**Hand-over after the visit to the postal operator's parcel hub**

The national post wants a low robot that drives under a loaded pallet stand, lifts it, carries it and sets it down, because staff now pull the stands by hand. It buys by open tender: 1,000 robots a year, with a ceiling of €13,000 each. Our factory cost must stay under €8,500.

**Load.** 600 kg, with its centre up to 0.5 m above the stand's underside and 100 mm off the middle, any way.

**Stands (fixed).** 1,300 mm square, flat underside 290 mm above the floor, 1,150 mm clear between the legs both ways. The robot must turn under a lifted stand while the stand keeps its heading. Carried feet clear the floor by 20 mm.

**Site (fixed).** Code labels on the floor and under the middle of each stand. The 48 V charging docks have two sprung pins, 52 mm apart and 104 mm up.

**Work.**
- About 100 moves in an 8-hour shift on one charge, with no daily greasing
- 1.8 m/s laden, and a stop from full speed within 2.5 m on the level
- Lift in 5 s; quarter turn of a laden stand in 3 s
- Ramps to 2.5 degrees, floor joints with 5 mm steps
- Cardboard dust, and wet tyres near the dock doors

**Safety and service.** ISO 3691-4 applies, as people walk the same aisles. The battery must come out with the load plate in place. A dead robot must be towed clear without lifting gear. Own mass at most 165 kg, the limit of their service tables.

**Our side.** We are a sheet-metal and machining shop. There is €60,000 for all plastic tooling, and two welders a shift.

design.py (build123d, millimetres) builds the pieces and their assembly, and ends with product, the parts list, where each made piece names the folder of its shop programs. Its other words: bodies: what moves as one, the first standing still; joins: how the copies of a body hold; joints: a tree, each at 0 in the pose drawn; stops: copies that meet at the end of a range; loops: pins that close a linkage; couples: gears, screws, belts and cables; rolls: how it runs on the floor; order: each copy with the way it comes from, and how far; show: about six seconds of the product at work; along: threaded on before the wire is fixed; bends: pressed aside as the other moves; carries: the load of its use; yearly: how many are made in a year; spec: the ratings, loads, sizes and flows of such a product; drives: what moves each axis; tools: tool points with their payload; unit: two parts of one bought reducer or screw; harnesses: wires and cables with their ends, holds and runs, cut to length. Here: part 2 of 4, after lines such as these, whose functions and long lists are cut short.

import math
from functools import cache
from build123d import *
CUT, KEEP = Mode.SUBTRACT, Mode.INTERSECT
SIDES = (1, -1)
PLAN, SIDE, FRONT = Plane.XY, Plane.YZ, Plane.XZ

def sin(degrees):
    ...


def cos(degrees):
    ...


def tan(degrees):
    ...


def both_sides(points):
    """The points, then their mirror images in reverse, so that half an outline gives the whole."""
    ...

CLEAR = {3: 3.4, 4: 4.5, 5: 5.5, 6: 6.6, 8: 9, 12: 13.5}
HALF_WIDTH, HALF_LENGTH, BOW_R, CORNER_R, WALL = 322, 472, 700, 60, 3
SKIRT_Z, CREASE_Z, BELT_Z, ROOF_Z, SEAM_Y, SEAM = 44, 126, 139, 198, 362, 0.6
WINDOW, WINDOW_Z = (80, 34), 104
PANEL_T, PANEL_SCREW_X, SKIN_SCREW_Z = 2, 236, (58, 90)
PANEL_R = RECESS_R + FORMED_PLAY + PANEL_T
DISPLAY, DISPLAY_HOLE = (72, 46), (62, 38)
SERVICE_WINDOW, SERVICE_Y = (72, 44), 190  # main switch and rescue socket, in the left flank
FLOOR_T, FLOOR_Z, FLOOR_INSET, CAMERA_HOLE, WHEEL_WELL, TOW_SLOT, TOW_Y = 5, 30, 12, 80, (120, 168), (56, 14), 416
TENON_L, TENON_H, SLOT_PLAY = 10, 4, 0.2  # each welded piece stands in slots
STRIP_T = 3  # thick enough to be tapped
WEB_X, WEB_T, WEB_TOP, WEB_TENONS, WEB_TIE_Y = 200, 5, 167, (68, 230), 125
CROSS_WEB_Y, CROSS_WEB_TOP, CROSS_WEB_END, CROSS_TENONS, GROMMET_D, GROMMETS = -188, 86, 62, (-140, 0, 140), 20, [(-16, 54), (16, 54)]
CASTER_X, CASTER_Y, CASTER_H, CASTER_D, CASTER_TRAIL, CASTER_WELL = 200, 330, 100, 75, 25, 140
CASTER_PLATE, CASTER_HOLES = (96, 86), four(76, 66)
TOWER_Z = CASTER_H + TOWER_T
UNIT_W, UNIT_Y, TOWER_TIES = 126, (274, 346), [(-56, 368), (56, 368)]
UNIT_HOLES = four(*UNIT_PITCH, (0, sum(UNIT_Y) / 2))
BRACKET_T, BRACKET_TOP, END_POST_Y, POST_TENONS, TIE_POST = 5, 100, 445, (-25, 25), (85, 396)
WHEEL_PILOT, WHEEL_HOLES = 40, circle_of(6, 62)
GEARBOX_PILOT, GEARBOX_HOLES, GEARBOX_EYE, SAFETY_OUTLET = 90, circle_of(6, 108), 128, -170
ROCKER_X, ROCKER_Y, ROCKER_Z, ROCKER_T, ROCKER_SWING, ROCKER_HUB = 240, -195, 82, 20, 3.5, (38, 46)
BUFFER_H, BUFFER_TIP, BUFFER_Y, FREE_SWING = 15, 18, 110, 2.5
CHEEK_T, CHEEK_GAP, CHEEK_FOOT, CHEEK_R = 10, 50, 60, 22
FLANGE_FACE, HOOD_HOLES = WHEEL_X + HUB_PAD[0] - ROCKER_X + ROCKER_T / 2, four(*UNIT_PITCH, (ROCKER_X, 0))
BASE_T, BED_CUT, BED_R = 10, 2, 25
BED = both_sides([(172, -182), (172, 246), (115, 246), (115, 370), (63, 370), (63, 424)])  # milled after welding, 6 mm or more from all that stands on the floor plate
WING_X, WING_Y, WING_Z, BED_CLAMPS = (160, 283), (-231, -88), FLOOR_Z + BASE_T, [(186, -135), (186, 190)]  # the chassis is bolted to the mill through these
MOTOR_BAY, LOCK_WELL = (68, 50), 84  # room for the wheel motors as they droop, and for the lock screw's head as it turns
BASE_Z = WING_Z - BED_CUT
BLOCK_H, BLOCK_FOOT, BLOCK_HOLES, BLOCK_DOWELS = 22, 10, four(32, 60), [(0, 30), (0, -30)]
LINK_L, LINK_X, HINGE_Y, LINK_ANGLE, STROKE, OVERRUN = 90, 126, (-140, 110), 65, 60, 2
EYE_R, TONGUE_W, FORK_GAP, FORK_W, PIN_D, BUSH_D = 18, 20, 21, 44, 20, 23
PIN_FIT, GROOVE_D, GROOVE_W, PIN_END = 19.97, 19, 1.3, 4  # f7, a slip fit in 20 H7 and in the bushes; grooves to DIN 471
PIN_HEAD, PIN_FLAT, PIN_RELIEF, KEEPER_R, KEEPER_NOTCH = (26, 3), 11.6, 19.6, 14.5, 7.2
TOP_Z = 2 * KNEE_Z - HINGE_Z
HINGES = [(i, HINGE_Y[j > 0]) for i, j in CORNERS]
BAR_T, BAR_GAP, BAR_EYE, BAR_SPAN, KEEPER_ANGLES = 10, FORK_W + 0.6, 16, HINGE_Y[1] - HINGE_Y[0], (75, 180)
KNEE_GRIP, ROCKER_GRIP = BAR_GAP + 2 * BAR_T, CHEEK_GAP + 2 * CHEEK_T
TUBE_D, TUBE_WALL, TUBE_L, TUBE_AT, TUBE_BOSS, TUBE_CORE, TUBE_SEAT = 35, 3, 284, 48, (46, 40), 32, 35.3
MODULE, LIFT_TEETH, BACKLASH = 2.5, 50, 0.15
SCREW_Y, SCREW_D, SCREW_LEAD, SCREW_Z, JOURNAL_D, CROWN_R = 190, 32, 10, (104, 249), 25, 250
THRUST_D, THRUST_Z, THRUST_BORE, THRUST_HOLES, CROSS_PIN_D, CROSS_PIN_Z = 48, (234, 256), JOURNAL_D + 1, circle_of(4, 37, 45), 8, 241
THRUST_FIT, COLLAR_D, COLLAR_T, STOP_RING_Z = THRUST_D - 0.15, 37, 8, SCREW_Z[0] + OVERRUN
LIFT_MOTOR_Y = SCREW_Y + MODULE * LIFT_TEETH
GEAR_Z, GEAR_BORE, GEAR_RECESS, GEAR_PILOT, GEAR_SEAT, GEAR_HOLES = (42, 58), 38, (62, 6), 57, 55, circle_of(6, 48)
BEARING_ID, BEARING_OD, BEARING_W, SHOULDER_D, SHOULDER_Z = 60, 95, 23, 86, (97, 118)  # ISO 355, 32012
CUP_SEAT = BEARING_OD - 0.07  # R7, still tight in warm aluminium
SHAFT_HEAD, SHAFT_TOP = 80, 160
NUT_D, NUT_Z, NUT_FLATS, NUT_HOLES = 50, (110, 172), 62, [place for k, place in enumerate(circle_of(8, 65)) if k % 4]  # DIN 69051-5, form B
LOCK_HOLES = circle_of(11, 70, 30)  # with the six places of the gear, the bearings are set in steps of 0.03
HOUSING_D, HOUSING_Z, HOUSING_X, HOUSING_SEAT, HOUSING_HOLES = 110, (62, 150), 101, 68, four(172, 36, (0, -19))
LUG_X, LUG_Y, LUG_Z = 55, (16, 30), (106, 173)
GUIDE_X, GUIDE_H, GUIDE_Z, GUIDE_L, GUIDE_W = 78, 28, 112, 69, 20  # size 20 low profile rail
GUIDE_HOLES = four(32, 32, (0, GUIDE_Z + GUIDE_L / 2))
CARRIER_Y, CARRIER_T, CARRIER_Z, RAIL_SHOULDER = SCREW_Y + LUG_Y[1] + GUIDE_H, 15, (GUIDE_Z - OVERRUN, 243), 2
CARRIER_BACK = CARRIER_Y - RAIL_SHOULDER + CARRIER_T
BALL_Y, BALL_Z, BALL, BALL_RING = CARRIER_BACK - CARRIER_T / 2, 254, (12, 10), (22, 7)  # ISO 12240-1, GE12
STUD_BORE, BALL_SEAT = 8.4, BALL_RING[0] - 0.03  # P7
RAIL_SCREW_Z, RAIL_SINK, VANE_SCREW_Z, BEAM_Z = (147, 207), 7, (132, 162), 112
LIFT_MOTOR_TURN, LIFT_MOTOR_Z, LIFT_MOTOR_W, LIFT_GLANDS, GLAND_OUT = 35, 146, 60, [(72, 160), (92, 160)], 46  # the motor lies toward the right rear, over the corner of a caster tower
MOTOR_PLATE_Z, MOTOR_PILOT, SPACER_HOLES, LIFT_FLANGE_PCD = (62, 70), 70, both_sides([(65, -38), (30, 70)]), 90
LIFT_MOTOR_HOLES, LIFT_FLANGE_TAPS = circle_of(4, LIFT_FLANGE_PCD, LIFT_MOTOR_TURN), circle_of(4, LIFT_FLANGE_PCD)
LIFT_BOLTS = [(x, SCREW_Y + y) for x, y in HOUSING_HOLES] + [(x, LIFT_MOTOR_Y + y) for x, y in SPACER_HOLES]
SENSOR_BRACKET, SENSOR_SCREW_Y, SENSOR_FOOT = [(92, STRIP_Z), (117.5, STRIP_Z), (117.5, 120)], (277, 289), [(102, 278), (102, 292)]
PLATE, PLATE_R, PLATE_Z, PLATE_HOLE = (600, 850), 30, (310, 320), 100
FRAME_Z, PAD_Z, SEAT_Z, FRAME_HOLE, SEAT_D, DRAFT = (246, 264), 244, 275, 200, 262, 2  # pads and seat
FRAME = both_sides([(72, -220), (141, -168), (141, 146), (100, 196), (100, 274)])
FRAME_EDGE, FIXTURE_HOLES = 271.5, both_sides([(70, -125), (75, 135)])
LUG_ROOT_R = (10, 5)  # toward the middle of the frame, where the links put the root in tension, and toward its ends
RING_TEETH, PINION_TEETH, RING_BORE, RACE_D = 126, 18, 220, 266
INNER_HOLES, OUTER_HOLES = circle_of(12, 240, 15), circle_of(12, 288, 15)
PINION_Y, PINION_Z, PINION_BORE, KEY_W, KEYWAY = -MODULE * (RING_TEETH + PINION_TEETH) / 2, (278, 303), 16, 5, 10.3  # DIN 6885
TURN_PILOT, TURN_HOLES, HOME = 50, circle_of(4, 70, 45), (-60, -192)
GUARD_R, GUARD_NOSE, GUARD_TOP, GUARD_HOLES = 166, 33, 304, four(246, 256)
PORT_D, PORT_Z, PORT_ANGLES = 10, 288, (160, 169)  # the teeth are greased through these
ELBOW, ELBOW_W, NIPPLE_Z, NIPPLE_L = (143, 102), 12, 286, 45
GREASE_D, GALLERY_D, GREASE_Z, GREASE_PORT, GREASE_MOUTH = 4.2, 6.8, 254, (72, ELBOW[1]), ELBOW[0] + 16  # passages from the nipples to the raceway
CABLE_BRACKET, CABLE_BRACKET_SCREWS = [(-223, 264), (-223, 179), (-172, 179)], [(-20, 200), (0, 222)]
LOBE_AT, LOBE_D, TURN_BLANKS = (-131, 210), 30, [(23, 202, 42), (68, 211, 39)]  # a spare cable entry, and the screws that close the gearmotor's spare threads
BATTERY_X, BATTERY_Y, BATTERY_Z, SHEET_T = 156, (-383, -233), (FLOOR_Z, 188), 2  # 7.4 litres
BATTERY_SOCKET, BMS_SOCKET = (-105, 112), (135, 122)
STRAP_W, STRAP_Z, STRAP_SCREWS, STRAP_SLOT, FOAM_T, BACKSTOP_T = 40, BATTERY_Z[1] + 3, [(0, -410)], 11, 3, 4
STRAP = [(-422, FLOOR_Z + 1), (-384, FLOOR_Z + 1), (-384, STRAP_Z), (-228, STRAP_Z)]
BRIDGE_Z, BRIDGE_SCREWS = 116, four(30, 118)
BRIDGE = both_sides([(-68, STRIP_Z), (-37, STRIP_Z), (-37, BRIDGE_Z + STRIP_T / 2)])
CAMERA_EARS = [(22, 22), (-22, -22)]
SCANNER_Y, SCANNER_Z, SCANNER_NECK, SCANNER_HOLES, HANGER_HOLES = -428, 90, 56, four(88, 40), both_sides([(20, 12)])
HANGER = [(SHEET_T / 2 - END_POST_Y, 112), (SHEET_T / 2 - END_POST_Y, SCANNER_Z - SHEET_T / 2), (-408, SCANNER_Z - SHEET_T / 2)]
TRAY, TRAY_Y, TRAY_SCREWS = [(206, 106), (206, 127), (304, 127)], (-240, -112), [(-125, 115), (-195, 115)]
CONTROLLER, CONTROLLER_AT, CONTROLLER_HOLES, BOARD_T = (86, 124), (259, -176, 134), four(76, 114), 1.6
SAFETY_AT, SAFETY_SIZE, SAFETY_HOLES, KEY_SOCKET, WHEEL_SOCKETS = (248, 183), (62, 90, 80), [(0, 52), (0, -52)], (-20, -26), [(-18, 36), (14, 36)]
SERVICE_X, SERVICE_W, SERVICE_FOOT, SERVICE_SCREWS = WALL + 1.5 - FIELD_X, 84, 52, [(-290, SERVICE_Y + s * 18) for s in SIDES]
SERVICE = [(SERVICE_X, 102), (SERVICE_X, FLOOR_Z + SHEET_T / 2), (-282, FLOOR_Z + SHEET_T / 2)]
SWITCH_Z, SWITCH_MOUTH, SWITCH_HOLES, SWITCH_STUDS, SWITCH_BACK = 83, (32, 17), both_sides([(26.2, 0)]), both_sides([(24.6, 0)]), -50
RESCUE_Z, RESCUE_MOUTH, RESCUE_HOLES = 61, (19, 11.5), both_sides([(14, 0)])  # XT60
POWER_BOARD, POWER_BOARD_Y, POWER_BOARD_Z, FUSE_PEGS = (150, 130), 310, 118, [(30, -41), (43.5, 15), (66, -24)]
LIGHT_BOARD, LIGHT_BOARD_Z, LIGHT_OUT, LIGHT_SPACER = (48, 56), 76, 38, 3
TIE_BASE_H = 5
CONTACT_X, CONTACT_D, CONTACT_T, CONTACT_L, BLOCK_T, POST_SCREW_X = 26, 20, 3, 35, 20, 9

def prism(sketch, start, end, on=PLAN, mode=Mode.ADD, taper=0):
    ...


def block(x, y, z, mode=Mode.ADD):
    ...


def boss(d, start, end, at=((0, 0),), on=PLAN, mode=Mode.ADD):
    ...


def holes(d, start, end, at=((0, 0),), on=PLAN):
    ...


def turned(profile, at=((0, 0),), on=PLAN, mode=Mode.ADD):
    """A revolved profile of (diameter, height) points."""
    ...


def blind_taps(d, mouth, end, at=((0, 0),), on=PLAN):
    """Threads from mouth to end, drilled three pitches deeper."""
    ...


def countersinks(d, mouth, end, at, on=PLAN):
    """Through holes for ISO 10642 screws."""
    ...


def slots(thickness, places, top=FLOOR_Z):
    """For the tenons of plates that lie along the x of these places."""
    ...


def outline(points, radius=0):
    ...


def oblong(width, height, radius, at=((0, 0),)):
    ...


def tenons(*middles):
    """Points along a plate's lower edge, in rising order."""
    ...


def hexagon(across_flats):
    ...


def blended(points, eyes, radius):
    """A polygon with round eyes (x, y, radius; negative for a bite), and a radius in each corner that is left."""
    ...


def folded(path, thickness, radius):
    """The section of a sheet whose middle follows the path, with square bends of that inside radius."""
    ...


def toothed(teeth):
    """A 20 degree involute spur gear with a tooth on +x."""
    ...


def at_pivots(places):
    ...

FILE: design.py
# Linkage

@cache
def make_base_plate():
    """Welded to the floor and the webs; its front wings carry the rockers' cheeks."""
    z, reach, (root, tip), (front, back), (waist, bay) = (FLOOR_Z, WING_Z), WEB_X - SLOT_PLAY, WING_X, WING_Y, MOTOR_BAY
    wing = [(root, CROSS_WEB_Y), (root, front), (tip, front), (tip, back - 62), (tip - 62, back), (140, back)]
    with BuildPart() as piece:
        prism(outline(both_sides([*wing, (140, -bay), (waist, -bay), (waist, bay), (140, bay), (140, 64), (reach, 64), (reach, 232), (112, 232), (112, 300), (42, 397)]), 4), *z)
        prism(outline(BED, BED_R), BASE_Z, WING_Z, mode=CUT)
        holes(100, *z, [(0, 0), (0, LIFT_MOTOR_Y - 15)])
        holes(LOCK_WELL, *z, [(0, SCREW_Y)])
        prism(oblong(180, 88, 12, [(0, -120)]), *z, mode=CUT)
        prism(oblong(180, 54, 12, [(0, 103)]), *z, mode=CUT)
        slots(CHEEK_T, [Pos(place.position.X, ROCKER_Y) * Rot(0, 0, 90) for place in AT["Cheek"]], WING_Z)
        holes(6, *z, at_pivots(BLOCK_HOLES + BLOCK_DOWELS))
        holes(8, *z, LIFT_BOLTS)
        holes(CLEAR[8], *z, both_sides(BED_CLAMPS))
        holes(4, *z, BRIDGE_SCREWS + SENSOR_FOOT)
    return piece.part


def pivot_casting(stock=0):
    with BuildPart() as piece:
        prism(oblong(FORK_W + 2 * PIN_HEAD[1], 78, 5), -BLOCK_H - stock, BLOCK_FOOT - BLOCK_H)
        block((-FORK_W / 2, FORK_W / 2), (-EYE_R, EYE_R), (BLOCK_FOOT - BLOCK_H, 0))
        boss(2 * EYE_R, -FORK_W / 2, FORK_W / 2, on=SIDE)
        fillet([e for e in piece.edges().filter_by(Axis.X) if abs(abs(e.center().Y) - EYE_R) < 0.1 and e.center().Z < -1], 3)
        block((-FORK_GAP / 2, FORK_GAP / 2), (-22, 22), (-BLOCK_H - stock, EYE_R), CUT)
    return piece.part


@cache
def make_pivot_block():
    with BuildPart() as piece:
        add(pivot_casting())
        holes(PIN_D, -FORK_W, FORK_W, on=SIDE)
        holes(CLEAR[6], -BLOCK_H, 0, BLOCK_HOLES)
        holes(6, -BLOCK_H, 0, BLOCK_DOWELS)
    return piece.part


def link_casting():
    """A tongue at the origin, a fork at the other end; the pins lie along z."""
    tongue, fork = TONGUE_W / 2, FORK_W / 2
    with BuildPart() as piece:
        prism(blended([(0, -13), (LINK_L, -13), (LINK_L, 13), (0, 13)], [(0, 0, EYE_R), (LINK_L, 0, EYE_R)], 8), -fork, fork)
        prism(outline([(-40, -tongue), (36, -tongue), (60, -fork), (130, -fork), (130, fork), (60, fork), (36, tongue), (-40, tongue)], 6), -30, 30, FRONT, KEEP)
        prism(oblong(80, FORK_GAP, 3, [(LINK_L + 15, 0)]), -30, 30, FRONT, CUT)
    return piece.part


@cache
def make_link():
    with BuildPart() as piece:
        add(link_casting())
        holes(BUSH_D, -FORK_W, FORK_W, [(0, 0), (LINK_L, 0)])
    return piece.part


def front_link_casting():
    d, width = TUBE_BOSS
    with BuildPart() as piece:
        add(link_casting())
        boss(d, -width / 2, width / 2, [(TUBE_AT, 0)])
        block((TUBE_AT - 10, TUBE_AT + 10), (0, d / 2), (-10, 10))  # gate pad
        holes(TUBE_CORE, -FORK_W, FORK_W, [(TUBE_AT, 0)])
    return piece.part


@cache
def make_front_link():
    with BuildPart() as piece:
        add(front_link_casting())
        holes(TUBE_SEAT, -FORK_W, FORK_W, [(TUBE_AT, 0)])
        holes(BUSH_D, -FORK_W, FORK_W, [(0, 0), (LINK_L, 0)])
    return piece.part


@cache
def make_torque_tube():
    """Welded into a left and a right link, so that both sides of the deck rise together under a load that stands aside."""
    return make_ring(TUBE_D - 2 * TUBE_WALL, TUBE_D, TUBE_L)


def pin(grip, head_has):
    """A headed pin with a circlip groove. A flat or a notch keeps its head from turning; one with a thread for a cap floats in bushes."""
    (head, t), face = PIN_HEAD, grip / 2
    near, far, tip = -face - 0.2, -face - 0.2 - GROOVE_W, -face - PIN_END
    with BuildPart() as piece:
        turned([(0, tip), (PIN_D - 1, tip), (PIN_FIT, tip + 1), (PIN_FIT, far), (GROOVE_D, far), (GROOVE_D, near), (PIN_FIT, near),
                (PIN_FIT, face - GROOVE_W), (PIN_RELIEF, face - GROOVE_W), (PIN_RELIEF, face), (head, face), (head, face + t), (0, face + t)])
        if head_has == "thread":
            blind_taps(6, face + t, face - 10)
        elif head_has == "notch":
            holes(KEEPER_NOTCH, face, face + t, [(0, -KEEPER_R)])
        else:
            block((-head, head), (-PIN_FLAT, -head), (face, face + t), CUT)
    return piece.part


@cache
def make_base_pin():
    return pin(FORK_W, "flat")


@cache
def make_rocker_pin():
    return pin(ROCKER_GRIP, "notch")


@cache
def make_knee_pin():
    return pin(KNEE_GRIP, "notch")


@cache
def make_top_pin():
    return pin(FORK_W, "thread")


BAR_SEATS = [(0, 0), (BAR_SPAN, 0)]
BAR_KEEPERS = [(y + KEEPER_R * cos(angle), KEEPER_R * sin(angle)) for (y, _), angle in zip(BAR_SEATS, KEEPER_ANGLES)]


@cache
def make_side_bar():
    """From the front knee. One lies on each side of the links, so the pins are in double shear; it arches between the upper torque tube and a wheel motor."""
    eye, end = BAR_EYE, BAR_SPAN + BAR_EYE
    arch = [(-eye, -eye), (20, -eye), (20, 36), (107, 36), (158, -eye), (end, -eye), (end, eye), (172, eye), (120, 69), (1, 69), (1, 38), (-eye, eye)]
    with BuildPart() as piece:
        prism(outline(arch, 14), -BAR_T / 2, BAR_T / 2, SIDE)
        holes(PIN_D, -BAR_T, BAR_T, BAR_SEATS, SIDE)
        holes(4, -BAR_T, BAR_T, BAR_KEEPERS, SIDE)
    return piece.part


def frame_casting(stock=0):
    """The upper frame as cast, in A356-T6; it parts at the top of its deck."""
    low, high = FRAME_Z
    with BuildPart() as piece:
        prism(outline(FRAME, 14), high, low, taper=DRAFT)
        prism(oblong(70, 70, 6, [(0, PINION_Y)]), low, PAD_Z - stock, taper=DRAFT)
        for s in SIDES:
            prism(oblong(60, 24, 4, [(s * (GREASE_MOUTH - 30), s * ELBOW[1])]), high, low, taper=DRAFT)
        turned([(0, low), (66, low), (66 - 2 * (low - PAD_Z + stock) * tan(DRAFT), PAD_Z - stock), (0, PAD_Z - stock)], [(0, SCREW_Y)])
        top = SEAT_Z + 3 + stock
        turned([(0, high), (SEAT_D + 6, high), (SEAT_D, high + 3), (SEAT_D - 2 * (top - high - 3) * tan(DRAFT), top), (0, top)])
        turned([(0, low), (FRAME_HOLE + 2 * (high - low) * tan(DRAFT), low), (FRAME_HOLE, high), (FRAME_HOLE + 2 * (top - high) * tan(DRAFT), top), (0, top)], mode=CUT)
        for s, y in HINGES:
            root, tip = TONGUE_W / 2 + 1.5 * stock, TONGUE_W / 2 + 0.7 * stock
            with BuildPart():
                prism(outline([(y + u, v) for u, v in both_sides([(EYE_R * cos(5), TOP_Z - EYE_R * sin(5)), (EYE_R / cos(5) + (low - TOP_Z) * tan(5), low)])]), s * 100, s * 150, SIDE)
                boss(2 * EYE_R, s * 100, s * 150, [(y, TOP_Z)], SIDE)
                prism(outline([(s * LINK_X + u, v) for u, v in both_sides([(tip, TOP_Z - EYE_R - 1), (root, low)])]), -y - 30, -y + 30, FRONT, KEEP)
        for radius, inner in zip(LUG_ROOT_R, (True, False)):
            roots = [e for e in piece.edges().filter_by(Axis.X) if abs(abs(e.center().X) - LINK_X) < 0.1 and abs(e.center().Z - low) < 0.1]
            fillet([e for e in roots if (HINGE_Y[0] < e.center().Y < HINGE_Y[1]) == inner], radius)
    return piece.part


FRAME_BOLTS = [(5, 6, [(x, PINION_Y + y) for x, y in TURN_HOLES]),  # thread, depth of the counterbore, places
               (5, 2, [(x, SCREW_Y + y) for x, y in THRUST_HOLES])]


@cache
def make_upper_frame():
    high = FRAME_Z[1]
    with BuildPart() as piece:
        add(frame_casting())
        turned([(RING_BORE - 0.1, SEAT_Z), (300, SEAT_Z), (300, SEAT_Z + 5), (RING_BORE - 0.1, SEAT_Z + 5)], mode=CUT)
        blind_taps(8, SEAT_Z, SEAT_Z - 17, INNER_HOLES)
        holes(TURN_PILOT, PAD_Z, high, [(0, PINION_Y)])
        holes(THRUST_D, PAD_Z, THRUST_Z[1], [(0, SCREW_Y)])
        holes(BALL_RING[0] - 3, PAD_Z, high, [(0, BALL_Y)])
        holes(BALL_SEAT, BALL_Z - BALL_RING[1] / 2, high, [(0, BALL_Y)])
        for d, depth, places in FRAME_BOLTS:
            holes(CLEAR[d], PAD_Z, high, places)
            holes(d + 5, high - depth, high, places)
        holes(12, PAD_Z, high, [HOME])
        holes(CLEAR[6], PAD_Z, high, FIXTURE_HOLES)
        block((-110, 110), (FRAME_EDGE, FRAME_EDGE + 5), FRAME_Z, CUT)
        blind_taps(4, high, high - 10, GUARD_HOLES)
        holes(BUSH_D, -150, 150, [(y, TOP_Z) for y in HINGE_Y], SIDE)
        for s in SIDES:
            elbow, port, passage = [(s * ELBOW[0], s * ELBOW[1])], [(s * GREASE_PORT[0], s * GREASE_PORT[1])], [(s * ELBOW[1], GREASE_Z)]
            blind_taps(6, high, GREASE_Z + 1, elbow)
            end, plug_end = GREASE_PORT[0] - GREASE_D, GREASE_MOUTH - 12
            gallery = ((0, GREASE_MOUTH), (8, GREASE_MOUTH), (8, plug_end), (GALLERY_D, plug_end), (GALLERY_D, end), (0, end - 0.3 * GALLERY_D))
            turned([(d, s * x) for d, x in gallery], passage, SIDE, CUT)
            holes(GREASE_D, GREASE_Z, SEAT_Z, port)
    return piece.part


# Lift drive

def housing_casting(stock=0):
    """The screw housing as cast, about the screw's axis; it parts under its flange."""
    low, high = HOUSING_Z
    with BuildPart() as piece:
        prism(oblong(2 * HOUSING_X, 86, 4, [(0, -7)]), low, low + 12, taper=1)
        for s in SIDES:
            prism(oblong(30, 84, 4, [(s * (HOUSING_X - 16), -7)]), low, BASE_Z - stock, taper=DRAFT)
            prism(oblong(63, 23, 4, [(s * (HOUSING_X - 32), 23)]), low + 6, LUG_Z[1], taper=1)
        turned([(0, low), (HOUSING_D + 3, low), (HOUSING_D, high + stock), (0, high + stock)])
        turned([(0, low), (SHOULDER_D - 7, low), (SHOULDER_D - 3, LUG_Z[1]), (0, LUG_Z[1])], mode=CUT)
    return piece.part


@cache
def make_screw_housing():
    low, high = HOUSING_Z
    guides = [(s * GUIDE_X + x, z) for s in SIDES for x, z in GUIDE_HOLES]
    with BuildPart() as piece:
        add(housing_casting())
        turned([(0, low), (BEARING_OD + 1.6, low), (CUP_SEAT, low + 0.8), (CUP_SEAT, SHOULDER_Z[0]), (SHOULDER_D, SHOULDER_Z[0]), (SHOULDER_D, SHOULDER_Z[1]),
                (CUP_SEAT, SHOULDER_Z[1]), (CUP_SEAT, high - 0.8), (BEARING_OD + 1.6, high), (HOUSING_D + 2, high), (HOUSING_D + 2, LUG_Z[1]), (0, LUG_Z[1])], mode=CUT)
        for s in SIDES:
            prism(oblong(80, 100, 6, [(s * (LUG_X + 40), LUG_Z[0] + 50)]), -LUG_Y[1], -50, FRONT, CUT)
        block((-30, 30), (1 - HOUSING_D / 2, -60), (low, low + 13), CUT)  # where the gate is milled off
        holes(CLEAR[5], -LUG_Y[1], 0, guides, FRONT)
        holes(12, -LUG_Y[0], 0, guides, FRONT)
        holes(CLEAR[8], BASE_Z, high, HOUSING_HOLES)
        holes(17, HOUSING_SEAT, high, HOUSING_HOLES)
    return piece.part


LOCK_Z = (HOUSING_Z[0], SHOULDER_Z[0] - BEARING_W)
HEAD_Z = SHOULDER_Z[1] + BEARING_W
SHAFT_SEAT, RELIEF_D, RELIEF_Z = BEARING_ID + 0.03, 57, (LOCK_Z[1] - 2, LOCK_Z[1] + 2)


@cache
def make_hollow_shaft():
    pilot, start = GEAR_PILOT - 0.04, GEAR_Z[1] + 0.5
    with BuildPart() as piece:
        turned([(GEAR_BORE, GEAR_SEAT), (pilot - 1, GEAR_SEAT), (pilot, GEAR_SEAT + 0.5), (pilot, start), (BEARING_ID, start + 1.5),  # M60 x 2
                (BEARING_ID, RELIEF_Z[0]), (RELIEF_D, RELIEF_Z[0]), (RELIEF_D, RELIEF_Z[1]), (SHAFT_SEAT, RELIEF_Z[1]), (SHAFT_SEAT, HEAD_Z), (72, HEAD_Z), (72, HEAD_Z + 2),
                (SHAFT_HEAD - 2, HEAD_Z + 2), (SHAFT_HEAD, HEAD_Z + 3), (SHAFT_HEAD, SHAFT_TOP), (NUT_D + 1, SHAFT_TOP), (NUT_D, SHAFT_TOP - 0.5), (NUT_D, STOP_RING_Z), (GEAR_BORE, STOP_RING_Z)])
        blind_taps(8, SHAFT_TOP, SHAFT_TOP - 10, NUT_HOLES)
        blind_taps(5, GEAR_SEAT, GEAR_SEAT + 11, GEAR_HOLES)
    return piece.part


STOP_RING = (SCREW_D + 1, NUT_D - 0.2, NUT_Z[0] - STOP_RING_Z - 0.2)


@cache
def make_stop_ring():
    """Shields the nut's lower end from the stop collar."""
    return make_ring(*STOP_RING)


@cache
def make_stop_collar():
    """Ends an overrun upward against the stop ring; the force stays between screw and nut."""
    with BuildPart() as piece:
        boss(COLLAR_D, 0, COLLAR_T)
        countersinks(12, COLLAR_T, 0, [(0, 0)])
    return piece.part


@cache
def make_thrust_cup():
    """Rocks on the screw's crown, and keeps the screw from turning by a cross pin. It ends an overrun downward on the nut's flange."""
    (low, high), d = THRUST_Z, THRUST_FIT
    with BuildPart() as piece:
        turned([(0, SCREW_Z[1]), (THRUST_BORE, SCREW_Z[1]), (THRUST_BORE, low), (d, low), (d, high - 0.5), (d - 1, high), (0, high)])
        holes(CROSS_PIN_D, -d, d, [(0, CROSS_PIN_Z)], SIDE)
        blind_taps(5, high, high - 12, THRUST_HOLES)
    return piece.part


BALL_STUD = [(BALL[0] - 0.03, BALL_Z + BALL[1] / 2 - 0.3), (BALL[0] - 0.03, BALL_Z - BALL[1] / 2), (CARRIER_T, BALL_Z - BALL[1] / 2), (CARRIER_T, CARRIER_Z[1])]


@cache
def make_ball_stud():
    with BuildPart() as piece:
        turned([*BALL_STUD, (STUD_BORE, BALL_STUD[-1][1]), (STUD_BORE, BALL_STUD[0][1])])
    return piece.part


@cache
def make_locking_ring():
    low, high = LOCK_Z
    with BuildPart() as piece:
        turned([(BEARING_ID, low), (SHAFT_HEAD, low), (SHAFT_HEAD, high - 3), (SHAFT_HEAD - 2, high - 2), (72, high - 2), (72, high), (BEARING_ID, high)])
        turned([(0, low), (4.5, low), (4.5, low + 6), (0, low + 7.35)], LOCK_HOLES, mode=CUT)  # for the pin spanner, then for the lock screw
    return piece.part


@cache
def make_lift_gear():
    low, high = GEAR_Z
    with BuildPart() as piece:
        prism(toothed(LIFT_TEETH), low, high)
        holes(GEAR_BORE, low, high)
        holes(GEAR_RECESS[0], low, low + GEAR_RECESS[1])
        holes(GEAR_PILOT, GEAR_SEAT, high)
        holes(CLEAR[5], low, high, GEAR_HOLES)
        holes(4, low, high, LOCK_HOLES[:1])
    return piece.part


@cache
def make_motor_plate():
    """Its tongue covers the gears where they mesh; the play of its bolts sets their backlash."""
    with BuildPart() as piece:
        prism(outline(both_sides([(54, -86), (54, -47), (74, -47), (74, -10), (42, 82)]), 5), *MOTOR_PLATE_Z)
        holes(HOUSING_D + 8, *MOTOR_PLATE_Z, [(0, SCREW_Y - LIFT_MOTOR_Y)])
        holes(MOTOR_PILOT, *MOTOR_PLATE_Z)
        holes(CLEAR[8], *MOTOR_PLATE_Z, SPACER_HOLES)
        countersinks(6, *MOTOR_PLATE_Z, LIFT_MOTOR_HOLES)
    return piece.part


@cache
def make_spacer():
    with BuildPart() as piece:
        turned([(CLEAR[8], BASE_Z), (15, BASE_Z), (15, MOTOR_PLATE_Z[0] - 0.5), (14, MOTOR_PLATE_Z[0]), (CLEAR[8], MOTOR_PLATE_Z[0])])
    return piece.part


@cache
def make_lifting_bracket():
    """Hangs on the ball joint in the upper frame. Each guide rail lies against a shoulder; both seats are milled in one set-up."""
    y, top, rails = (CARRIER_T - CARRIER_BACK, -CARRIER_BACK), CARRIER_Z[1], [(s * GUIDE_X, z) for s in SIDES for z in RAIL_SCREW_Z]
    with BuildPart() as piece:
        prism(outline(both_sides([(GUIDE_X + 14, z) for z in CARRIER_Z])), *y, FRONT)
        prism(oblong(2 * (GUIDE_X - 14), 200, 15, [(0, top - 126)]), *y, FRONT, CUT)
        for s in SIDES:
            block((s * (GUIDE_X - GUIDE_W / 2), s * (GUIDE_X + GUIDE_W)), (CARRIER_Y - RAIL_SHOULDER, CARRIER_Y), CARRIER_Z, CUT)
        holes(CLEAR[6], *y, rails, FRONT)
        holes(11, y[1], y[1] + RAIL_SINK, rails, FRONT)
        holes(4, *y, [(GUIDE_X, z) for z in VANE_SCREW_Z], FRONT)
        blind_taps(8, top, top - 16, [(0, BALL_Y)])
    return piece.part


@cache
def make_vane():
    """It clears the light barrier at the top of the stroke only."""
    y, length = (-CARRIER_BACK, -CARRIER_BACK - SHEET_T), STROKE + 10
    with BuildPart() as piece:
        prism(oblong(40, length, 2, [(GUIDE_X + 12, BEAM_Z + length / 2)]), *y, FRONT)
        holes(CLEAR[4], *y, [(GUIDE_X, z) for z in VANE_SCREW_Z], FRONT)
    return piece.part


@cache
def make_sensor_bracket():
    with BuildPart() as piece:
        prism(folded(SENSOR_BRACKET, STRIP_T, STRIP_T), -270, -300, FRONT)
        prism(oblong(8, CLEAR[4], 3, SENSOR_FOOT), BASE_Z, BASE_Z + STRIP_T, mode=CUT)
        holes(3, 110, 120, [(y, BEAM_Z) for y in SENSOR_SCREW_Y], SIDE)
    return piece.part


# Turntable drive

@cache
def make_pinion():
    with BuildPart() as piece:
        prism(toothed(PINION_TEETH), *PINION_Z)
        holes(PINION_BORE, *PINION_Z)
        block((0, KEYWAY), (-KEY_W / 2, KEY_W / 2), PINION_Z, CUT)
    return piece.part


@cache
def make_cable_bracket():
    """Shields the turntable's cables and holds them where they leave the lift."""
    y, top = CABLE_BRACKET[0]
    with BuildPart() as piece:
        prism(folded(CABLE_BRACKET, SHEET_T, SHEET_T), -146, 77, SIDE)
        prism(outline([(-100, 170), (-40, 170), (-40, 188), (4, 188), (38, 235), (77, 235), (77, 243), (56, 243), (56, top), (44, top), (44, 241), (-146, 241), (-146, 230), (-100, 230)]),
              160, 230, FRONT, KEEP)
        prism(oblong(LOBE_D, LOBE_D + 14, LOBE_D, [(LOBE_AT[0], LOBE_AT[1] + 7)]), -y - SHEET_T / 2, -y + SHEET_T / 2, FRONT)
        holes(PORT_D, 220, 230, [LOBE_AT], FRONT)
        prism(oblong(65, 3, 2, [(-58, 233)]), 220, 230, FRONT, CUT)
        holes(CLEAR[4], 220, 230, CABLE_BRACKET_SCREWS, FRONT)
        holes(8, 220, 230, [(-49, 202)], FRONT)
        holes(4, 170, 181, [(-70, y) for y in (-208, -192, -178)])
    return piece.part

# Carriers of the electrics

@cache
def make_battery_strap():
    with BuildPart() as piece:
        prism(folded(STRAP, SHEET_T, SHEET_T), -STRAP_W / 2, STRAP_W / 2, SIDE)
        prism(oblong(CLEAR[6], STRAP_SLOT, 4, STRAP_SCREWS), FLOOR_Z, FLOOR_Z + SHEET_T, mode=CUT)
    return piece.part


@cache
def make_battery_stop():
    """Backs the battery; the strap's tongue hooks into its slot."""
    y, top = (-BATTERY_Y[1], -BATTERY_Y[1] - BACKSTOP_T), STRAP_Z + SHEET_T / 2
    with BuildPart() as piece:
        prism(outline([*tenons(*POST_TENONS), *both_sides([(40, FLOOR_Z), (28, top + 2), (25, top + 5)])]), *y, FRONT)
        prism(oblong(STRAP_W + 3, 4, 1, [(0, top - 2)]), *y, FRONT, CUT)
    return piece.part


@cache
def make_battery_pad():
    """Drawn at its free thickness; the strap squeezes it by a third."""
    top = STRAP_Z - SHEET_T / 2
    with BuildPart() as piece:
        prism(oblong(38, 136, 3, [(0, sum(BATTERY_Y) / 2)]), top - FOAM_T, top)
    return piece.part


@cache
def make_camera_bridge():
    with BuildPart() as piece:
        prism(folded(BRIDGE, STRIP_T, STRIP_T), -30, 30, SIDE)
        prism(oblong(30, 54, 6, [(0, 80)]), -45, 45, FRONT, CUT)
        holes(CLEAR[4], BASE_Z, BASE_Z + STRIP_T, BRIDGE_SCREWS)
        holes(3, BRIDGE_Z, BRIDGE_Z + STRIP_T, both_sides(CAMERA_EARS))
    return piece.part


@cache
def make_camera_hanger():
    """Holds the depth camera to the scanner, so that both leave with the deck when the battery is changed."""
    with BuildPart() as piece:
        prism(folded(HANGER, SHEET_T, SHEET_T), -26, 26, SIDE)
        holes(CLEAR[4], END_POST_Y, END_POST_Y - SHEET_T, both_sides([(POST_SCREW_X, WINDOW_Z)]), FRONT)
        holes(CLEAR[4], SCANNER_Z - SHEET_T, SCANNER_Z, [(x, SCANNER_Y + y) for x, y in HANGER_HOLES])
    return piece.part


def pane(diameter):
    with BuildPart() as piece:
        boss(diameter, 0, 3)
    return piece.part


@cache
def make_floor_window():
    return pane(CAMERA_HOLE + 16)


@cache
def make_plate_window():
    return pane(PLATE_HOLE + 24)


TRAY_STANDOFFS = [(CONTROLLER_AT[0] + x, CONTROLLER_AT[1] + y) for x, y in CONTROLLER_HOLES]


@cache
def make_controller_tray():
    with BuildPart() as piece:
        prism(folded(TRAY, SHEET_T, SHEET_T), -TRAY_Y[1], -TRAY_Y[0], FRONT)
        holes(CLEAR[4], 200, 210, TRAY_SCREWS, SIDE)
        holes(4.2, TRAY[0][1], CONTROLLER_AT[2], TRAY_STANDOFFS)
    return piece.part


@cache
def make_service_bracket():
    """Carries the main switch and the rescue socket, and closes their window from behind."""
    x, half, foot = (SERVICE_X - SHEET_T, SERVICE_X + SHEET_T), SERVICE_W / 2, SERVICE_FOOT / 2
    with BuildPart() as piece:
        prism(folded(SERVICE, SHEET_T, SHEET_T), -half, half, FRONT)
        prism(outline(both_sides([(foot, FLOOR_Z), (foot, 38), (half, 46), (half, SERVICE[0][1])])), x[0], 0, SIDE, KEEP)
        for z, mouth, places in ((SWITCH_Z, SWITCH_MOUTH, SWITCH_HOLES), (RESCUE_Z, RESCUE_MOUTH, RESCUE_HOLES)):
            prism(oblong(*mouth, 1, [(0, z)]), *x, SIDE, CUT)
            holes(CLEAR[3], *x, [(y, z) for y, _ in places], SIDE)
        holes(CLEAR[4], FLOOR_Z, FLOOR_Z + SHEET_T, [(u, y - SERVICE_Y) for u, y in SERVICE_SCREWS])
    return piece.part


@cache
def make_charging_block():
    with BuildPart() as piece:
        prism(oblong(WINDOW[0] - 2, WINDOW[1] - 2, 4), 0, BLOCK_T)
        holes(CLEAR[6], 0, BLOCK_T, [(s * CONTACT_X, 0) for s in SIDES])
        blind_taps(4, 0, 13, [(s * POST_SCREW_X, 0) for s in SIDES])
    return piece.part


@cache
def make_charging_contact():
    with BuildPart() as piece:
        turned([(0, -CONTACT_L), (4.6, -CONTACT_L), (6, 0.7 - CONTACT_L), (6, 0), (CONTACT_D, 0), (CONTACT_D, CONTACT_T), (0, CONTACT_T)])
    return piece.part


def board(size, hole, places):
    with BuildPart() as piece:
        prism(oblong(*size, 2), 0, BOARD_T)
        holes(hole, 0, BOARD_T, places)
    return piece.part


POWER_BOARD_HOLES = [(x, y - POWER_BOARD_Y) for x, y in UNIT_HOLES]
LIGHT_BOARD_HOLES = [(0, z - LIGHT_BOARD_Z) for z in SKIN_SCREW_Z]


@cache
def make_controller_board():
    return board(CONTROLLER, 3.2, CONTROLLER_HOLES)


@cache
def make_power_board():
    with BuildPart() as piece:
        add(board(POWER_BOARD, 4.3, POWER_BOARD_HOLES))
        holes(2.4, 0, BOARD_T, FUSE_PEGS)
    return piece.part


@cache
def make_light_board():
    return board(LIGHT_BOARD, 4.3, LIGHT_BOARD_HOLES)


# Bought units

@cache
def make_wheel_gearmotor():
    """From the mounting face: gearbox toward +z; motor, brake and encoder toward -z."""
    with BuildPart() as piece:
        boss(122, -8, 0)
        turned([(50.2, 0), (GEARBOX_PILOT - 0.04, 0), (GEARBOX_PILOT - 0.04, 40), (GEARBOX_PILOT - 2, 41), (50.2, 41)])
        prism(oblong(80, 80, 8), -8, -38)
        prism(oblong(78, 78, 16), -38, -118)
        prism(oblong(80, 80, 10), -118, -158)
        turned([(0, -158), (74, -158), (74, -181), (66, -185), (0, -185)])
        block((38, 47), (-14, 10), (-60, -32))
        boss(14, -34, -48, [(0, SAFETY_OUTLET)], FRONT)  # swivel outlet of the brake and the safety encoder
        holes(6, -8, 0, GEARBOX_HOLES)
    return piece.part


@cache
def make_wheel_flange():
    face = FLANGE_FACE
    with BuildPart() as piece:
        turned([(0, 0.1), (50.1, 0.1), (50.1, 41.1), (76, 41.1), (76, face), (WHEEL_PILOT - 0.04, face), (WHEEL_PILOT - 0.04, face + 5), (WHEEL_PILOT - 2, face + 6), (0, face + 6)])
        holes(8, face - 12, face, WHEEL_HOLES)
    return piece.part


@cache
def make_caster_plate():
    with BuildPart() as piece:
        prism(oblong(*CASTER_PLATE, 8), CASTER_H - 6, CASTER_H)
        boss(50, CASTER_H - 16, CASTER_H - 6)
        holes(CLEAR[8], 90, CASTER_H, CASTER_HOLES)
    return piece.part


@cache
def make_caster_fork():
    with BuildPart() as piece:
        turned([(0, 80), (70, 80), (76, 84), (76, CASTER_H - 6.1), (50.1, CASTER_H - 6.1), (50.1, CASTER_H - 16.1), (0, CASTER_H - 16.1)])
        prism(blended([(-28, 83), (CASTER_TRAIL - 10, 30), (CASTER_TRAIL + 12, 36), (32, 83)], [(CASTER_TRAIL, CASTER_D / 2, 16)], 2), -6, 6, SIDE)
        holes(15.1, -6, 6, [(CASTER_TRAIL, CASTER_D / 2)], SIDE)
    return piece.part


@cache
def make_caster_wheels():
    half = [(15, 6.1), (30, 6.1), (30, 7), (CASTER_D - 4, 7), (CASTER_D, 9), (CASTER_D, 25), (CASTER_D - 4, 27), (54, 27), (50, 24), (20, 24), (20, 27), (0, 27)]
    with BuildPart() as piece:
        turned([(d, -x) for d, x in half[::-1]] + half, [(CASTER_TRAIL, CASTER_D / 2)], SIDE)
    return piece.part


@cache
def make_lift_gearmotor():
    """About the output flange: an upright planetary gearbox under a bevel stage, with motor, brake and encoder toward +x."""
    (low, face), axis, top = MOTOR_PLATE_Z, [(0, LIFT_MOTOR_Z)], LIFT_MOTOR_Z + LIFT_MOTOR_W / 2
    with BuildPart() as piece:
        boss(MOTOR_PILOT - 0.04, low, face)
        turned([(0, face), (102, face), (102, face + 10), (80, face + 10), (80, 113), (74, 116), (62, 116), (62, top - 16), (30, top), (0, top)])
        boss(44, 0, 40, axis, SIDE)
        for start, end, less, radius in ((40, 62, 0, 5), (62, 120, 2, 12), (120, 170, 0, 8)):
            prism(oblong(LIFT_MOTOR_W - less, LIFT_MOTOR_W - less, radius, axis), start, end, SIDE)
        block((62, 102), (-38, -20), (150, 170))
        for place in LIFT_GLANDS:
            prism(Pos(*place) * hexagon(15), 38, GLAND_OUT, FRONT)
        holes(60.1, low, face + 6)
        holes(6, face, face + 10, LIFT_FLANGE_TAPS)
    return piece.part


@cache
def make_lift_flange():
    pilot, step, top = GEAR_PILOT - 0.04, GEAR_Z[1] + 1, MOTOR_PLATE_Z[1] + 5.9
    with BuildPart() as piece:
        turned([(0, GEAR_SEAT), (pilot - 1, GEAR_SEAT), (pilot, GEAR_SEAT + 0.5), (pilot, step), (60, step), (60, top), (0, top)])
        holes(5, GEAR_SEAT, GEAR_SEAT + 13, GEAR_HOLES)
    return piece.part


@cache
def make_turn_gearmotor():
    """About the output shaft: a right-angle gearbox, with motor, brake and encoder toward +x."""
    with BuildPart() as piece:
        prism(oblong(64, 74, 4, [(0, -5)]), 178, PAD_Z)
        turned([(0, PAD_Z), (TURN_PILOT - 0.04, PAD_Z), (TURN_PILOT - 0.04, 273), (TURN_PILOT - 2, 274), (0, 274)])
        for start, end, size, radius in ((32, 44, 60, 5), (44, 100, 58, 12), (100, 150, 60, 8)):
            prism(oblong(size, size, radius, [(-10, 210)]), start, end, SIDE)
        block((105, 135), (-28, 3), (165, 181))
        block((101, 133), (-40.6, -39), (222, 232))  # rating plate
        turned([(0, 38), (20, 38), (20, 43), (17, 44.5), (0, 44.5)], [(115, 198)], FRONT)  # cap of the brake's terminals
        for x, z, out in TURN_BLANKS:
            holes(5, out - 8, out, [(x, z)], FRONT)
        holes(20.1, 250, 274)
        holes(5, PAD_Z - 14, PAD_Z, TURN_HOLES)
        holes(4, 32, 42, CABLE_BRACKET_SCREWS, FRONT)
    return piece.part


@cache
def make_turn_shaft():
    low, high = PINION_Z
    with BuildPart() as piece:
        turned([(0, 250.1), (20, 250.1), (20, low), (PINION_BORE - 0.02, low), (PINION_BORE - 0.02, high - 1), (PINION_BORE - 1, high - 0.5), (0, high - 0.5)])
        add(make_key(), mode=CUT)
        holes(6, high - 14, high)
    return piece.part


@cache
def make_key():
    with BuildPart() as piece:
        prism(oblong(KEY_W, 20, 3, [(0, sum(PINION_Z) / 2)]), 5, 5 + KEY_W, SIDE)
    return piece.part


@cache
def make_slewing_inner():
    with BuildPart() as piece:
        turned([(RING_BORE, SEAT_Z), (RACE_D - 1, SEAT_Z), (RACE_D - 1, SEAT_Z + 30), (RING_BORE, SEAT_Z + 30)])
        with Locations((0, 0, SEAT_Z + 17.5)):
            Torus(RACE_D / 2, 5)
        holes(CLEAR[8], SEAT_Z, SEAT_Z + 30, INNER_HOLES)
        holes(14, SEAT_Z + 21, SEAT_Z + 30, INNER_HOLES)
        for s in SIDES:
            port = Vector(GREASE_PORT) * s
            holes(GREASE_D, SEAT_Z, SEAT_Z + 20, [(port.X, port.Y)])
            holes(3, 0, 15, on=Plane(port + (0, 0, SEAT_Z + 17.5), z_dir=port))
    return piece.part


@cache
def make_slewing_outer():
    with BuildPart() as piece:
        prism(toothed(RING_TEETH), SEAT_Z + 5, SEAT_Z + 25)
        boss(306, SEAT_Z + 25, PLATE_Z[0])
        holes(RACE_D + 1, SEAT_Z, PLATE_Z[0])
        with Locations((0, 0, SEAT_Z + 17.5)):
            Torus(RACE_D / 2, 5.1, mode=CUT)
        holes(8, PLATE_Z[0] - 20, PLATE_Z[0], OUTER_HOLES)
    return piece.part


@cache
def make_ball_screw():
    """Bought with its ends machined."""
    (low, high), d, neck = SCREW_Z, SCREW_D - 0.04, THRUST_Z[0] - 2
    with BuildPart() as piece:
        with BuildSketch(FRONT):
            with BuildLine():
                rim = (JOURNAL_D / 2, high - CROWN_R + math.sqrt(CROWN_R ** 2 - (JOURNAL_D / 2) ** 2))
                Polyline((0, high), (0, low), (d / 2 - 1, low), (d / 2, low + 1), (d / 2, neck), (JOURNAL_D / 2, neck), rim)
                RadiusArc((0, high), rim, CROWN_R)
            make_face()
        revolve(axis=Axis.Z)
        holes(CROSS_PIN_D + 1, -d, d, [(0, CROSS_PIN_Z)], SIDE)
        holes(12, low, low + 22)
    return piece.part


@cache
def make_joint_ball():
    with BuildPart() as piece:
        Sphere(9)
        boss(BALL_RING[0], -BALL[1] / 2, BALL[1] / 2, mode=KEEP)
        holes(BALL[0], -BALL[1], BALL[1])
    return piece.part


@cache
def make_joint_ring():
    with BuildPart() as piece:
        boss(BALL_RING[0], -BALL_RING[1] / 2, BALL_RING[1] / 2)
        Sphere(9.02, mode=CUT)
    return piece.part


@cache
def make_ball_nut():
    low, high = NUT_Z
    with BuildPart() as piece:
        turned([(SCREW_D + 0.06, low), (NUT_D - 2, low), (NUT_D - 0.04, low + 1), (NUT_D - 0.04, SHAFT_TOP), (SHAFT_HEAD, SHAFT_TOP), (SHAFT_HEAD, high), (SCREW_D + 0.06, high)])
        block((-NUT_FLATS / 2, NUT_FLATS / 2), (-SHAFT_HEAD, SHAFT_HEAD), NUT_Z, KEEP)
        holes(CLEAR[8], SHAFT_TOP, high, NUT_HOLES)
    return piece.part


@cache
def make_bearing_cone():
    with BuildPart() as piece:
        turned([(BEARING_ID + 2, 0), (79.9, 0), (88.9, 17.5), (76, 20), (76, BEARING_W), (BEARING_ID + 3, BEARING_W), (BEARING_ID, BEARING_W - 1.5), (BEARING_ID, 1)])
    return piece.part


@cache
def make_bearing_cup():
    with BuildPart() as piece:
        turned([(80, 0), (BEARING_OD - 2, 0), (BEARING_OD, 1), (BEARING_OD, 17.5), (89, 17.5)])
    return piece.part


@cache
def make_guide_rail():
    with BuildPart() as piece:
        prism(outline(both_sides([(x, CARRIER_Y - y) for x, y in ((10, 0), (10, 5), (7.5, 7), (7.5, 9), (10, 11), (10, 14), (8.5, 15.5))])), *CARRIER_Z)
        holes(6, -CARRIER_Y, 10 - CARRIER_Y, [(0, z) for z in RAIL_SCREW_Z], FRONT)
    return piece.part


@cache
def make_guide_block():
    face = CARRIER_Y - GUIDE_H
    with BuildPart() as piece:
        block((-21, 21), (face, face + 22), (GUIDE_Z, GUIDE_Z + GUIDE_L))
        prism(outline(both_sides([(x + 0.05, CARRIER_Y - y) for x, y in ((10, 5), (7.5, 7), (7.5, 9), (10, 11), (10, 14), (8.5, 15.55))])), GUIDE_Z, GUIDE_Z + GUIDE_L, mode=CUT)
        holes(5, -face, -face - 7, GUIDE_HOLES, FRONT)
    return piece.part


@cache
def make_ring(bore, outside, height):
    with BuildPart() as piece:
        boss(outside, 0, height)
        holes(bore, 0, height)
    return piece.part


@cache
def make_bush(length, flange=0):
    bore, outside = PIN_D + 0.04, BUSH_D + 0.04  # ISO 3547; the bore is 20.00 to 20.08 once it is pressed in
    with BuildPart() as piece:
        turned([(0, -length / 2), (outside - 0.6, -length / 2), (outside, 0.8 - length / 2), (outside, length / 2 - 0.8), (outside - 0.6, length / 2), (0, length / 2)])
        if flange:
            boss(30, length / 2, length / 2 + flange)
        holes(bore, -length, length)
    return piece.part


@cache
def make_circlip():
    with BuildPart() as piece:
        boss(23.4, 0, 1.2, [(0, -0.5)])
        boss(4.4, 0, 1.2, [(s * 3.2, 11) for s in SIDES])
        holes(GROOVE_D, 0, 1.2)
        holes(2, 0, 1.2, [(s * 3.2, 11.2) for s in SIDES])
        block((-1.2, 1.2), (0, 15), (0, 1.2), CUT)
    return piece.part


@cache
def make_buffer():
    with BuildPart() as piece:
        turned([(0, -6), (6, -6), (6, 0), (20, 0), (20, BUFFER_H - 1), (BUFFER_TIP, BUFFER_H), (0, BUFFER_H)])
    return piece.part


@cache
def make_grease_nipple():
    with BuildPart() as piece:
        turned([(2, -5), (6, -5), (6, 0), (5, 0), *((d, NIPPLE_L - back) for d, back in ((5, 7), (4, 6), (6, 3), (4, 0), (0, 0), (0, 2), (2, 2)))])
        prism(hexagon(7), 0, 3)
        holes(2, 0, 3)
    return piece.part


@cache
def make_grease_elbow():
    """Its taper thread lets it be turned until the nipple points outward."""
    seat = FRAME_Z[1]
    with BuildPart() as piece:
        prism(oblong(ELBOW_W, ELBOW_W, 2), seat, NIPPLE_Z + ELBOW_W / 2)
        boss(6, seat - 7, seat)
        holes(2.5, seat - 7, NIPPLE_Z)
        holes(6, -1.5, ELBOW_W / 2, [(0, NIPPLE_Z)], SIDE)
    return piece.part


@cache
def make_hole_plug(wall=WALL):
    grip = wall + 0.4
    with BuildPart() as piece:
        turned([(0, 1.5), (10, 1.2), (15, 0.4), (15, 0), (PORT_D - 0.1, 0), (PORT_D - 0.1, -grip), (PORT_D + 0.7, -grip), (PORT_D - 0.6, -grip - 1), (PORT_D - 1, -grip - 1), (PORT_D - 1, 0.5), (0, 0.5)])
        for x, y in (((-1, 1), (-6, 6)), ((-6, 6), (-1, 1))):
            block(x, y, (-grip - 1, 0), CUT)
    return piece.part


def socket_mouth(size, x, y, face, floor, on):
    prism(oblong(*size, 1, [(x, y)]), face, floor, on, CUT)
    boss(size[0] / 5, face + (floor - face) / 10, floor, [(x + s * size[0] / 4.5, y) for s in SIDES], on)


@cache
def make_battery():
    with BuildPart() as piece:
        prism(oblong(2 * BATTERY_X, BATTERY_Y[1] - BATTERY_Y[0], 5, [(0, sum(BATTERY_Y) / 2)]), *BATTERY_Z)
        socket_mouth((22, 11), *BATTERY_SOCKET, -BATTERY_Y[0], -BATTERY_Y[0] - 11, FRONT)
        socket_mouth((8, 8), *BMS_SOCKET, -BATTERY_Y[0], -BATTERY_Y[0] - 7, FRONT)
    return piece.part


@cache
def make_safety_controller():
    width, length, height = SAFETY_SIZE
    with BuildPart() as piece:
        prism(oblong(width, length, 3), 0, height)
        prism(oblong(24, length + 26, 4), 0, 3)
        holes(CLEAR[4], 0, 3, SAFETY_HOLES)
        prism(oblong(8, 38, 1), height - 7, height, mode=CUT)
        prism(oblong(8, 8, 1, [KEY_SOCKET]), height - 7, height, mode=CUT)
        prism(oblong(14, 8, 1, WHEEL_SOCKETS), -width / 2, 7 - width / 2, SIDE, CUT)
    return piece.part


@cache
def make_main_switch():
    with BuildPart() as piece:
        prism(oblong(63.5, 19.2, 1), SWITCH_BACK + 3, 0)
        prism(oblong(SWITCH_MOUTH[0] - 0.5, SWITCH_MOUTH[1] - 0.5, 1), 0, 4)
        block((-14, 14), (-6.5, 6.5), (-4, 4), CUT)
        boss(12, SWITCH_BACK, SWITCH_BACK + 3, SWITCH_STUDS)
        boss(6, SWITCH_BACK - 11, SWITCH_BACK, SWITCH_STUDS)
        holes(3, -6, 0, SWITCH_HOLES)
    return piece.part


@cache
def make_switch_handle():
    with BuildPart() as piece:
        prism(outline([(-13.9, -4), (13.9, -4), (13.9, 4), (0, 4), (-13, 9)]), -6.4, 6.4, FRONT)
    return piece.part


@cache
def make_rescue_socket():
    with BuildPart() as piece:
        prism(oblong(36, 16, 4), -5, 0)
        prism(oblong(RESCUE_MOUTH[0] - 0.5, RESCUE_MOUTH[1] - 0.5, 1), -13, SHEET_T)
        socket_mouth((16, 8.5), 0, 0, SHEET_T, -7, PLAN)
        holes(3, -5, 0, RESCUE_HOLES)
    return piece.part


# Sockets of the units above the casters: face (0 toward the middle of the robot), across, height, plug, mouth
DRIVE_SOCKETS = {"motor 1": (0, -28, 119, "Mega-Fit 2x2", (14, 14)), "encoder 1": (0, -8, 119, "Micro-Fit 2x3", (11, 8)),
                 "motor 2": (0, 28, 146, "Mega-Fit 2x2", (14, 14)), "encoder 2": (0, 52, 146, "Micro-Fit 2x3", (11, 8)),
                 "switch": (0, -54, 146, "JST XH 3", (11, 7)), "supply": (1, -30, 146, "XT60", (17, 9)), "bus": (1, 20, 124, "Micro-Fit 2x4", (14, 8))}
COMPUTER_SOCKETS = {"down": (0, 54, 124, "USB-C", (13, 7)), "up": (0, 37, 124, "USB-C", (13, 7)), "controller": (0, -30, 136, "Micro-Fit 2x2", (8, 8)),
                    "scanner": (1, -18, 126, "Micro-Fit 2x3", (11, 8)), "depth": (1, 6, 126, "USB-C", (13, 7))}


def tower_unit(height, sockets):
    prism(oblong(UNIT_W, UNIT_Y[1] - UNIT_Y[0], 3, [(0, sum(UNIT_Y) / 2)]), TOWER_Z + 1, TOWER_Z + height)
    prism(oblong(14, 98, 4, [(x, sum(UNIT_Y) / 2) for x, _ in UNIT_HOLES[:2]]), TOWER_Z, TOWER_Z + 4)
    holes(CLEAR[4], TOWER_Z, TOWER_Z + 4, UNIT_HOLES)
    for face, x, z, _, mouth in sockets.values():
        socket_mouth(mouth, x, z, -UNIT_Y[face], -UNIT_Y[face] + (12 if face else -12), FRONT)


@cache
def make_servo_drive():
    with BuildPart() as piece:
        tower_unit(50, DRIVE_SOCKETS)
    return piece.part


ANTENNAS, COMPUTER_TOP = [(-46, 138), (30, 138)], TOWER_Z + 44


@cache
def make_computer():
    with BuildPart() as piece:
        tower_unit(COMPUTER_TOP - TOWER_Z, COMPUTER_SOCKETS)
        prism(oblong(4, 90, 1, [(x, sum(UNIT_Y) / 2) for x in range(-44, 45, 8)]), COMPUTER_TOP - 5, COMPUTER_TOP, mode=CUT)
        holes(6, -UNIT_Y[1], 8 - UNIT_Y[1], ANTENNAS, FRONT)
    return piece.part


@cache
def make_antenna():
    with BuildPart() as piece:
        turned([(0, -6), (6, -6), (6, 0), (10, 0), (10, 10), (8, 32), (5, 34), (0, 34)])
    return piece.part


@cache
def make_scanner():
    """The head looks out above the deck; the housing hangs under it, behind the depth camera."""
    deck = BELT_Z + STRIP_T
    with BuildPart() as piece:
        turned([(d, deck + z) for d, z in ((0, -STRIP_T), (SCANNER_NECK, -STRIP_T), (SCANNER_NECK, 0.5), (72, 0.5), (72, 12), (68, 15), (52, 15), (62, 36), (64, 36), (64, 40), (60, 42), (0, 42))])
        prism(outline([(-31, BELT_Z), (-31, 123), (-8, 123), (-8, SCANNER_Z), (39, SCANNER_Z), (39, BELT_Z)]), -50, 50, SIDE)
        holes(4, BELT_Z - 8, BELT_Z, SCANNER_HOLES)
        holes(4, SCANNER_Z, SCANNER_Z + 8, HANGER_HOLES)
    return piece.part


@cache
def make_depth_camera():
    with BuildPart() as piece:
        prism(oblong(WINDOW[0] - 2, WINDOW[1] - 2, 4), 0, 23)
        holes(7, 22, 23, [(-10, 6), (12, 6)])
        holes(4, 0, 13, [(s * POST_SCREW_X, 0) for s in SIDES])
    return piece.part


@cache
def make_code_camera():
    """With its lens inside a ring light."""
    with BuildPart() as piece:
        prism(oblong(36, 36, 8), 0, 30)
        prism(Rot(0, 0, 45) * oblong(72, 10, 5), 0, 3)
        turned([(0, 30), (58, 30), (58, 44), (30, 44), (26, 36), (16, 36), (16, 42), (0, 42)])
        holes(CLEAR[3], 0, 3, CAMERA_EARS)
        holes(9, 30, 44, CAMERA_EARS)
    return piece.part


@cache
def make_height_sensor():
    z = (BEAM_Z - 4, BEAM_Z + 4)
    with BuildPart() as piece:
        block((100, 116), (253, 271), z)
        block((113, 116), (271, 294), z)
        block((100, 112), (259, 265), z, CUT)
        holes(CLEAR[3], 110, 120, [(y, BEAM_Z) for y in SENSOR_SCREW_Y], SIDE)
    return piece.part


@cache
def make_home_switch():
    with BuildPart() as piece:
        turned([(0, 236), (8, 236), (10, 242), (12, 243), (12, 304), (0, 304)])
    return piece.part


@cache
def make_stop_switch():
    with BuildPart() as piece:
        turned([(0, -22), (22, -22), (22, 0), (40, 0), (40, 2), (26, 4), (26, 7), (14, 7), (14, -4), (0, -4)])
        block((-6.5, 6.5), (-3.2, 3.2), (-22, -16), CUT)
    return piece.part


@cache
def make_stop_mushroom():
    with BuildPart() as piece:
        turned([(0, 0), (13.9, 0), (13.9, 11), (28, 11), (28, 20), (0, 20)])
        fillet(piece.edges().group_by(Axis.Z)[-1], 5)
    return piece.part


@cache
def make_push_button():
    with BuildPart() as piece:
        turned([(0, -20), (16, -20), (16, 0), (22, 0), (21, 2), (16, 2), (15, 4), (0, 4)])
        block((-3.2, 3.2), (-2.5, 2.5), (-20, -15), CUT)
    return piece.part


@cache
def make_key_button():
    with BuildPart() as piece:
        add(make_push_button())
        block((-5.2, 5.2), (-2.5, 2.5), (-20, -15), CUT)
        block((-1, 1), (-4, 4), (-8, 4), CUT)
    return piece.part


@cache
def make_display():
    with BuildPart() as piece:
        prism(oblong(*DISPLAY, 2), -2, 2.5)
        holes(2 * PANEL_R, -30, 30, [(0, -PANEL_R)], FRONT)  # its adhesive gasket takes up the panel's bow
        prism(oblong(DISPLAY_HOLE[0] - 1, DISPLAY_HOLE[1] - 1, 2), -16, 1)
        block((-6.5, 6.5), (4.8, 11.2), (-16, -10), CUT)
    return piece.part


@cache
def make_speaker():
    with BuildPart() as piece:
        prism(oblong(74, 50, 4, [(27, 74)]), 0, 3)
        prism(oblong(50, 50, 4, [(39, 74)]), -18, 0)
        turned([(0, 3), (42, 3), (14, -3), (0, -1)], [(39, 74)], mode=CUT)
        holes(CLEAR[4], 0, 3, [(0, z) for z in SKIN_SCREW_Z])
        block((35.8, 42.2), (94, 99), (-11.5, -6.5), CUT)
    return piece.part


@cache
def make_tie_base():
    """The cable lies along y; the tie passes under the bridge along x."""
    with BuildPart() as piece:
        prism(oblong(13, 19, 2), 0, 1.5)
        prism(oblong(6, 10, 1), 1.5, TIE_BASE_H)
        block((-4, 4), (-2.5, 2.5), (1.5, 3.5), CUT)
    return piece.part


@cache
def make_grommet():
    z = WEB_T / 2
    with BuildPart() as piece:
        turned([(14, z + 2), (23, z + 2), (25, z), (GROMMET_D, z), (GROMMET_D, -z), (GROMMET_D + 1.6, -z), (GROMMET_D - 1, -z - 3), (14, -z - 3)])
    return piece.part


@cache
def make_pillar():
    with BuildPart() as piece:
        prism(hexagon(7), TOWER_Z, POWER_BOARD_Z)
        boss(4, TOWER_Z - 6, TOWER_Z)
        holes(4, POWER_BOARD_Z - 8, POWER_BOARD_Z)
    return piece.part


@cache
def make_nut(d, across_flats, height):
    with BuildPart() as piece:
        prism(hexagon(across_flats), 0, height)
        holes(d, 0, height)
    return piece.part


@cache
def make_dowel(d, length):
    with BuildPart() as piece:
        turned([(0, 0), (0.8 * d, 0), (d, 0.1 * d), (d, length - 0.1 * d), (0.8 * d, length), (0, length)])
    return piece.part


@cache
def make_spring_pin(d, length):
    """ISO 8752, as it sits closed up in its hole."""
    with BuildPart() as piece:
        turned([(d - 3, 0), (d - 1, 0), (d + 0.04, 2), (d + 0.04, length - 2), (d - 1, length), (d - 3, length)])
        block((0, d), (-0.4, 0.4), (0, length), CUT)
    return piece.part
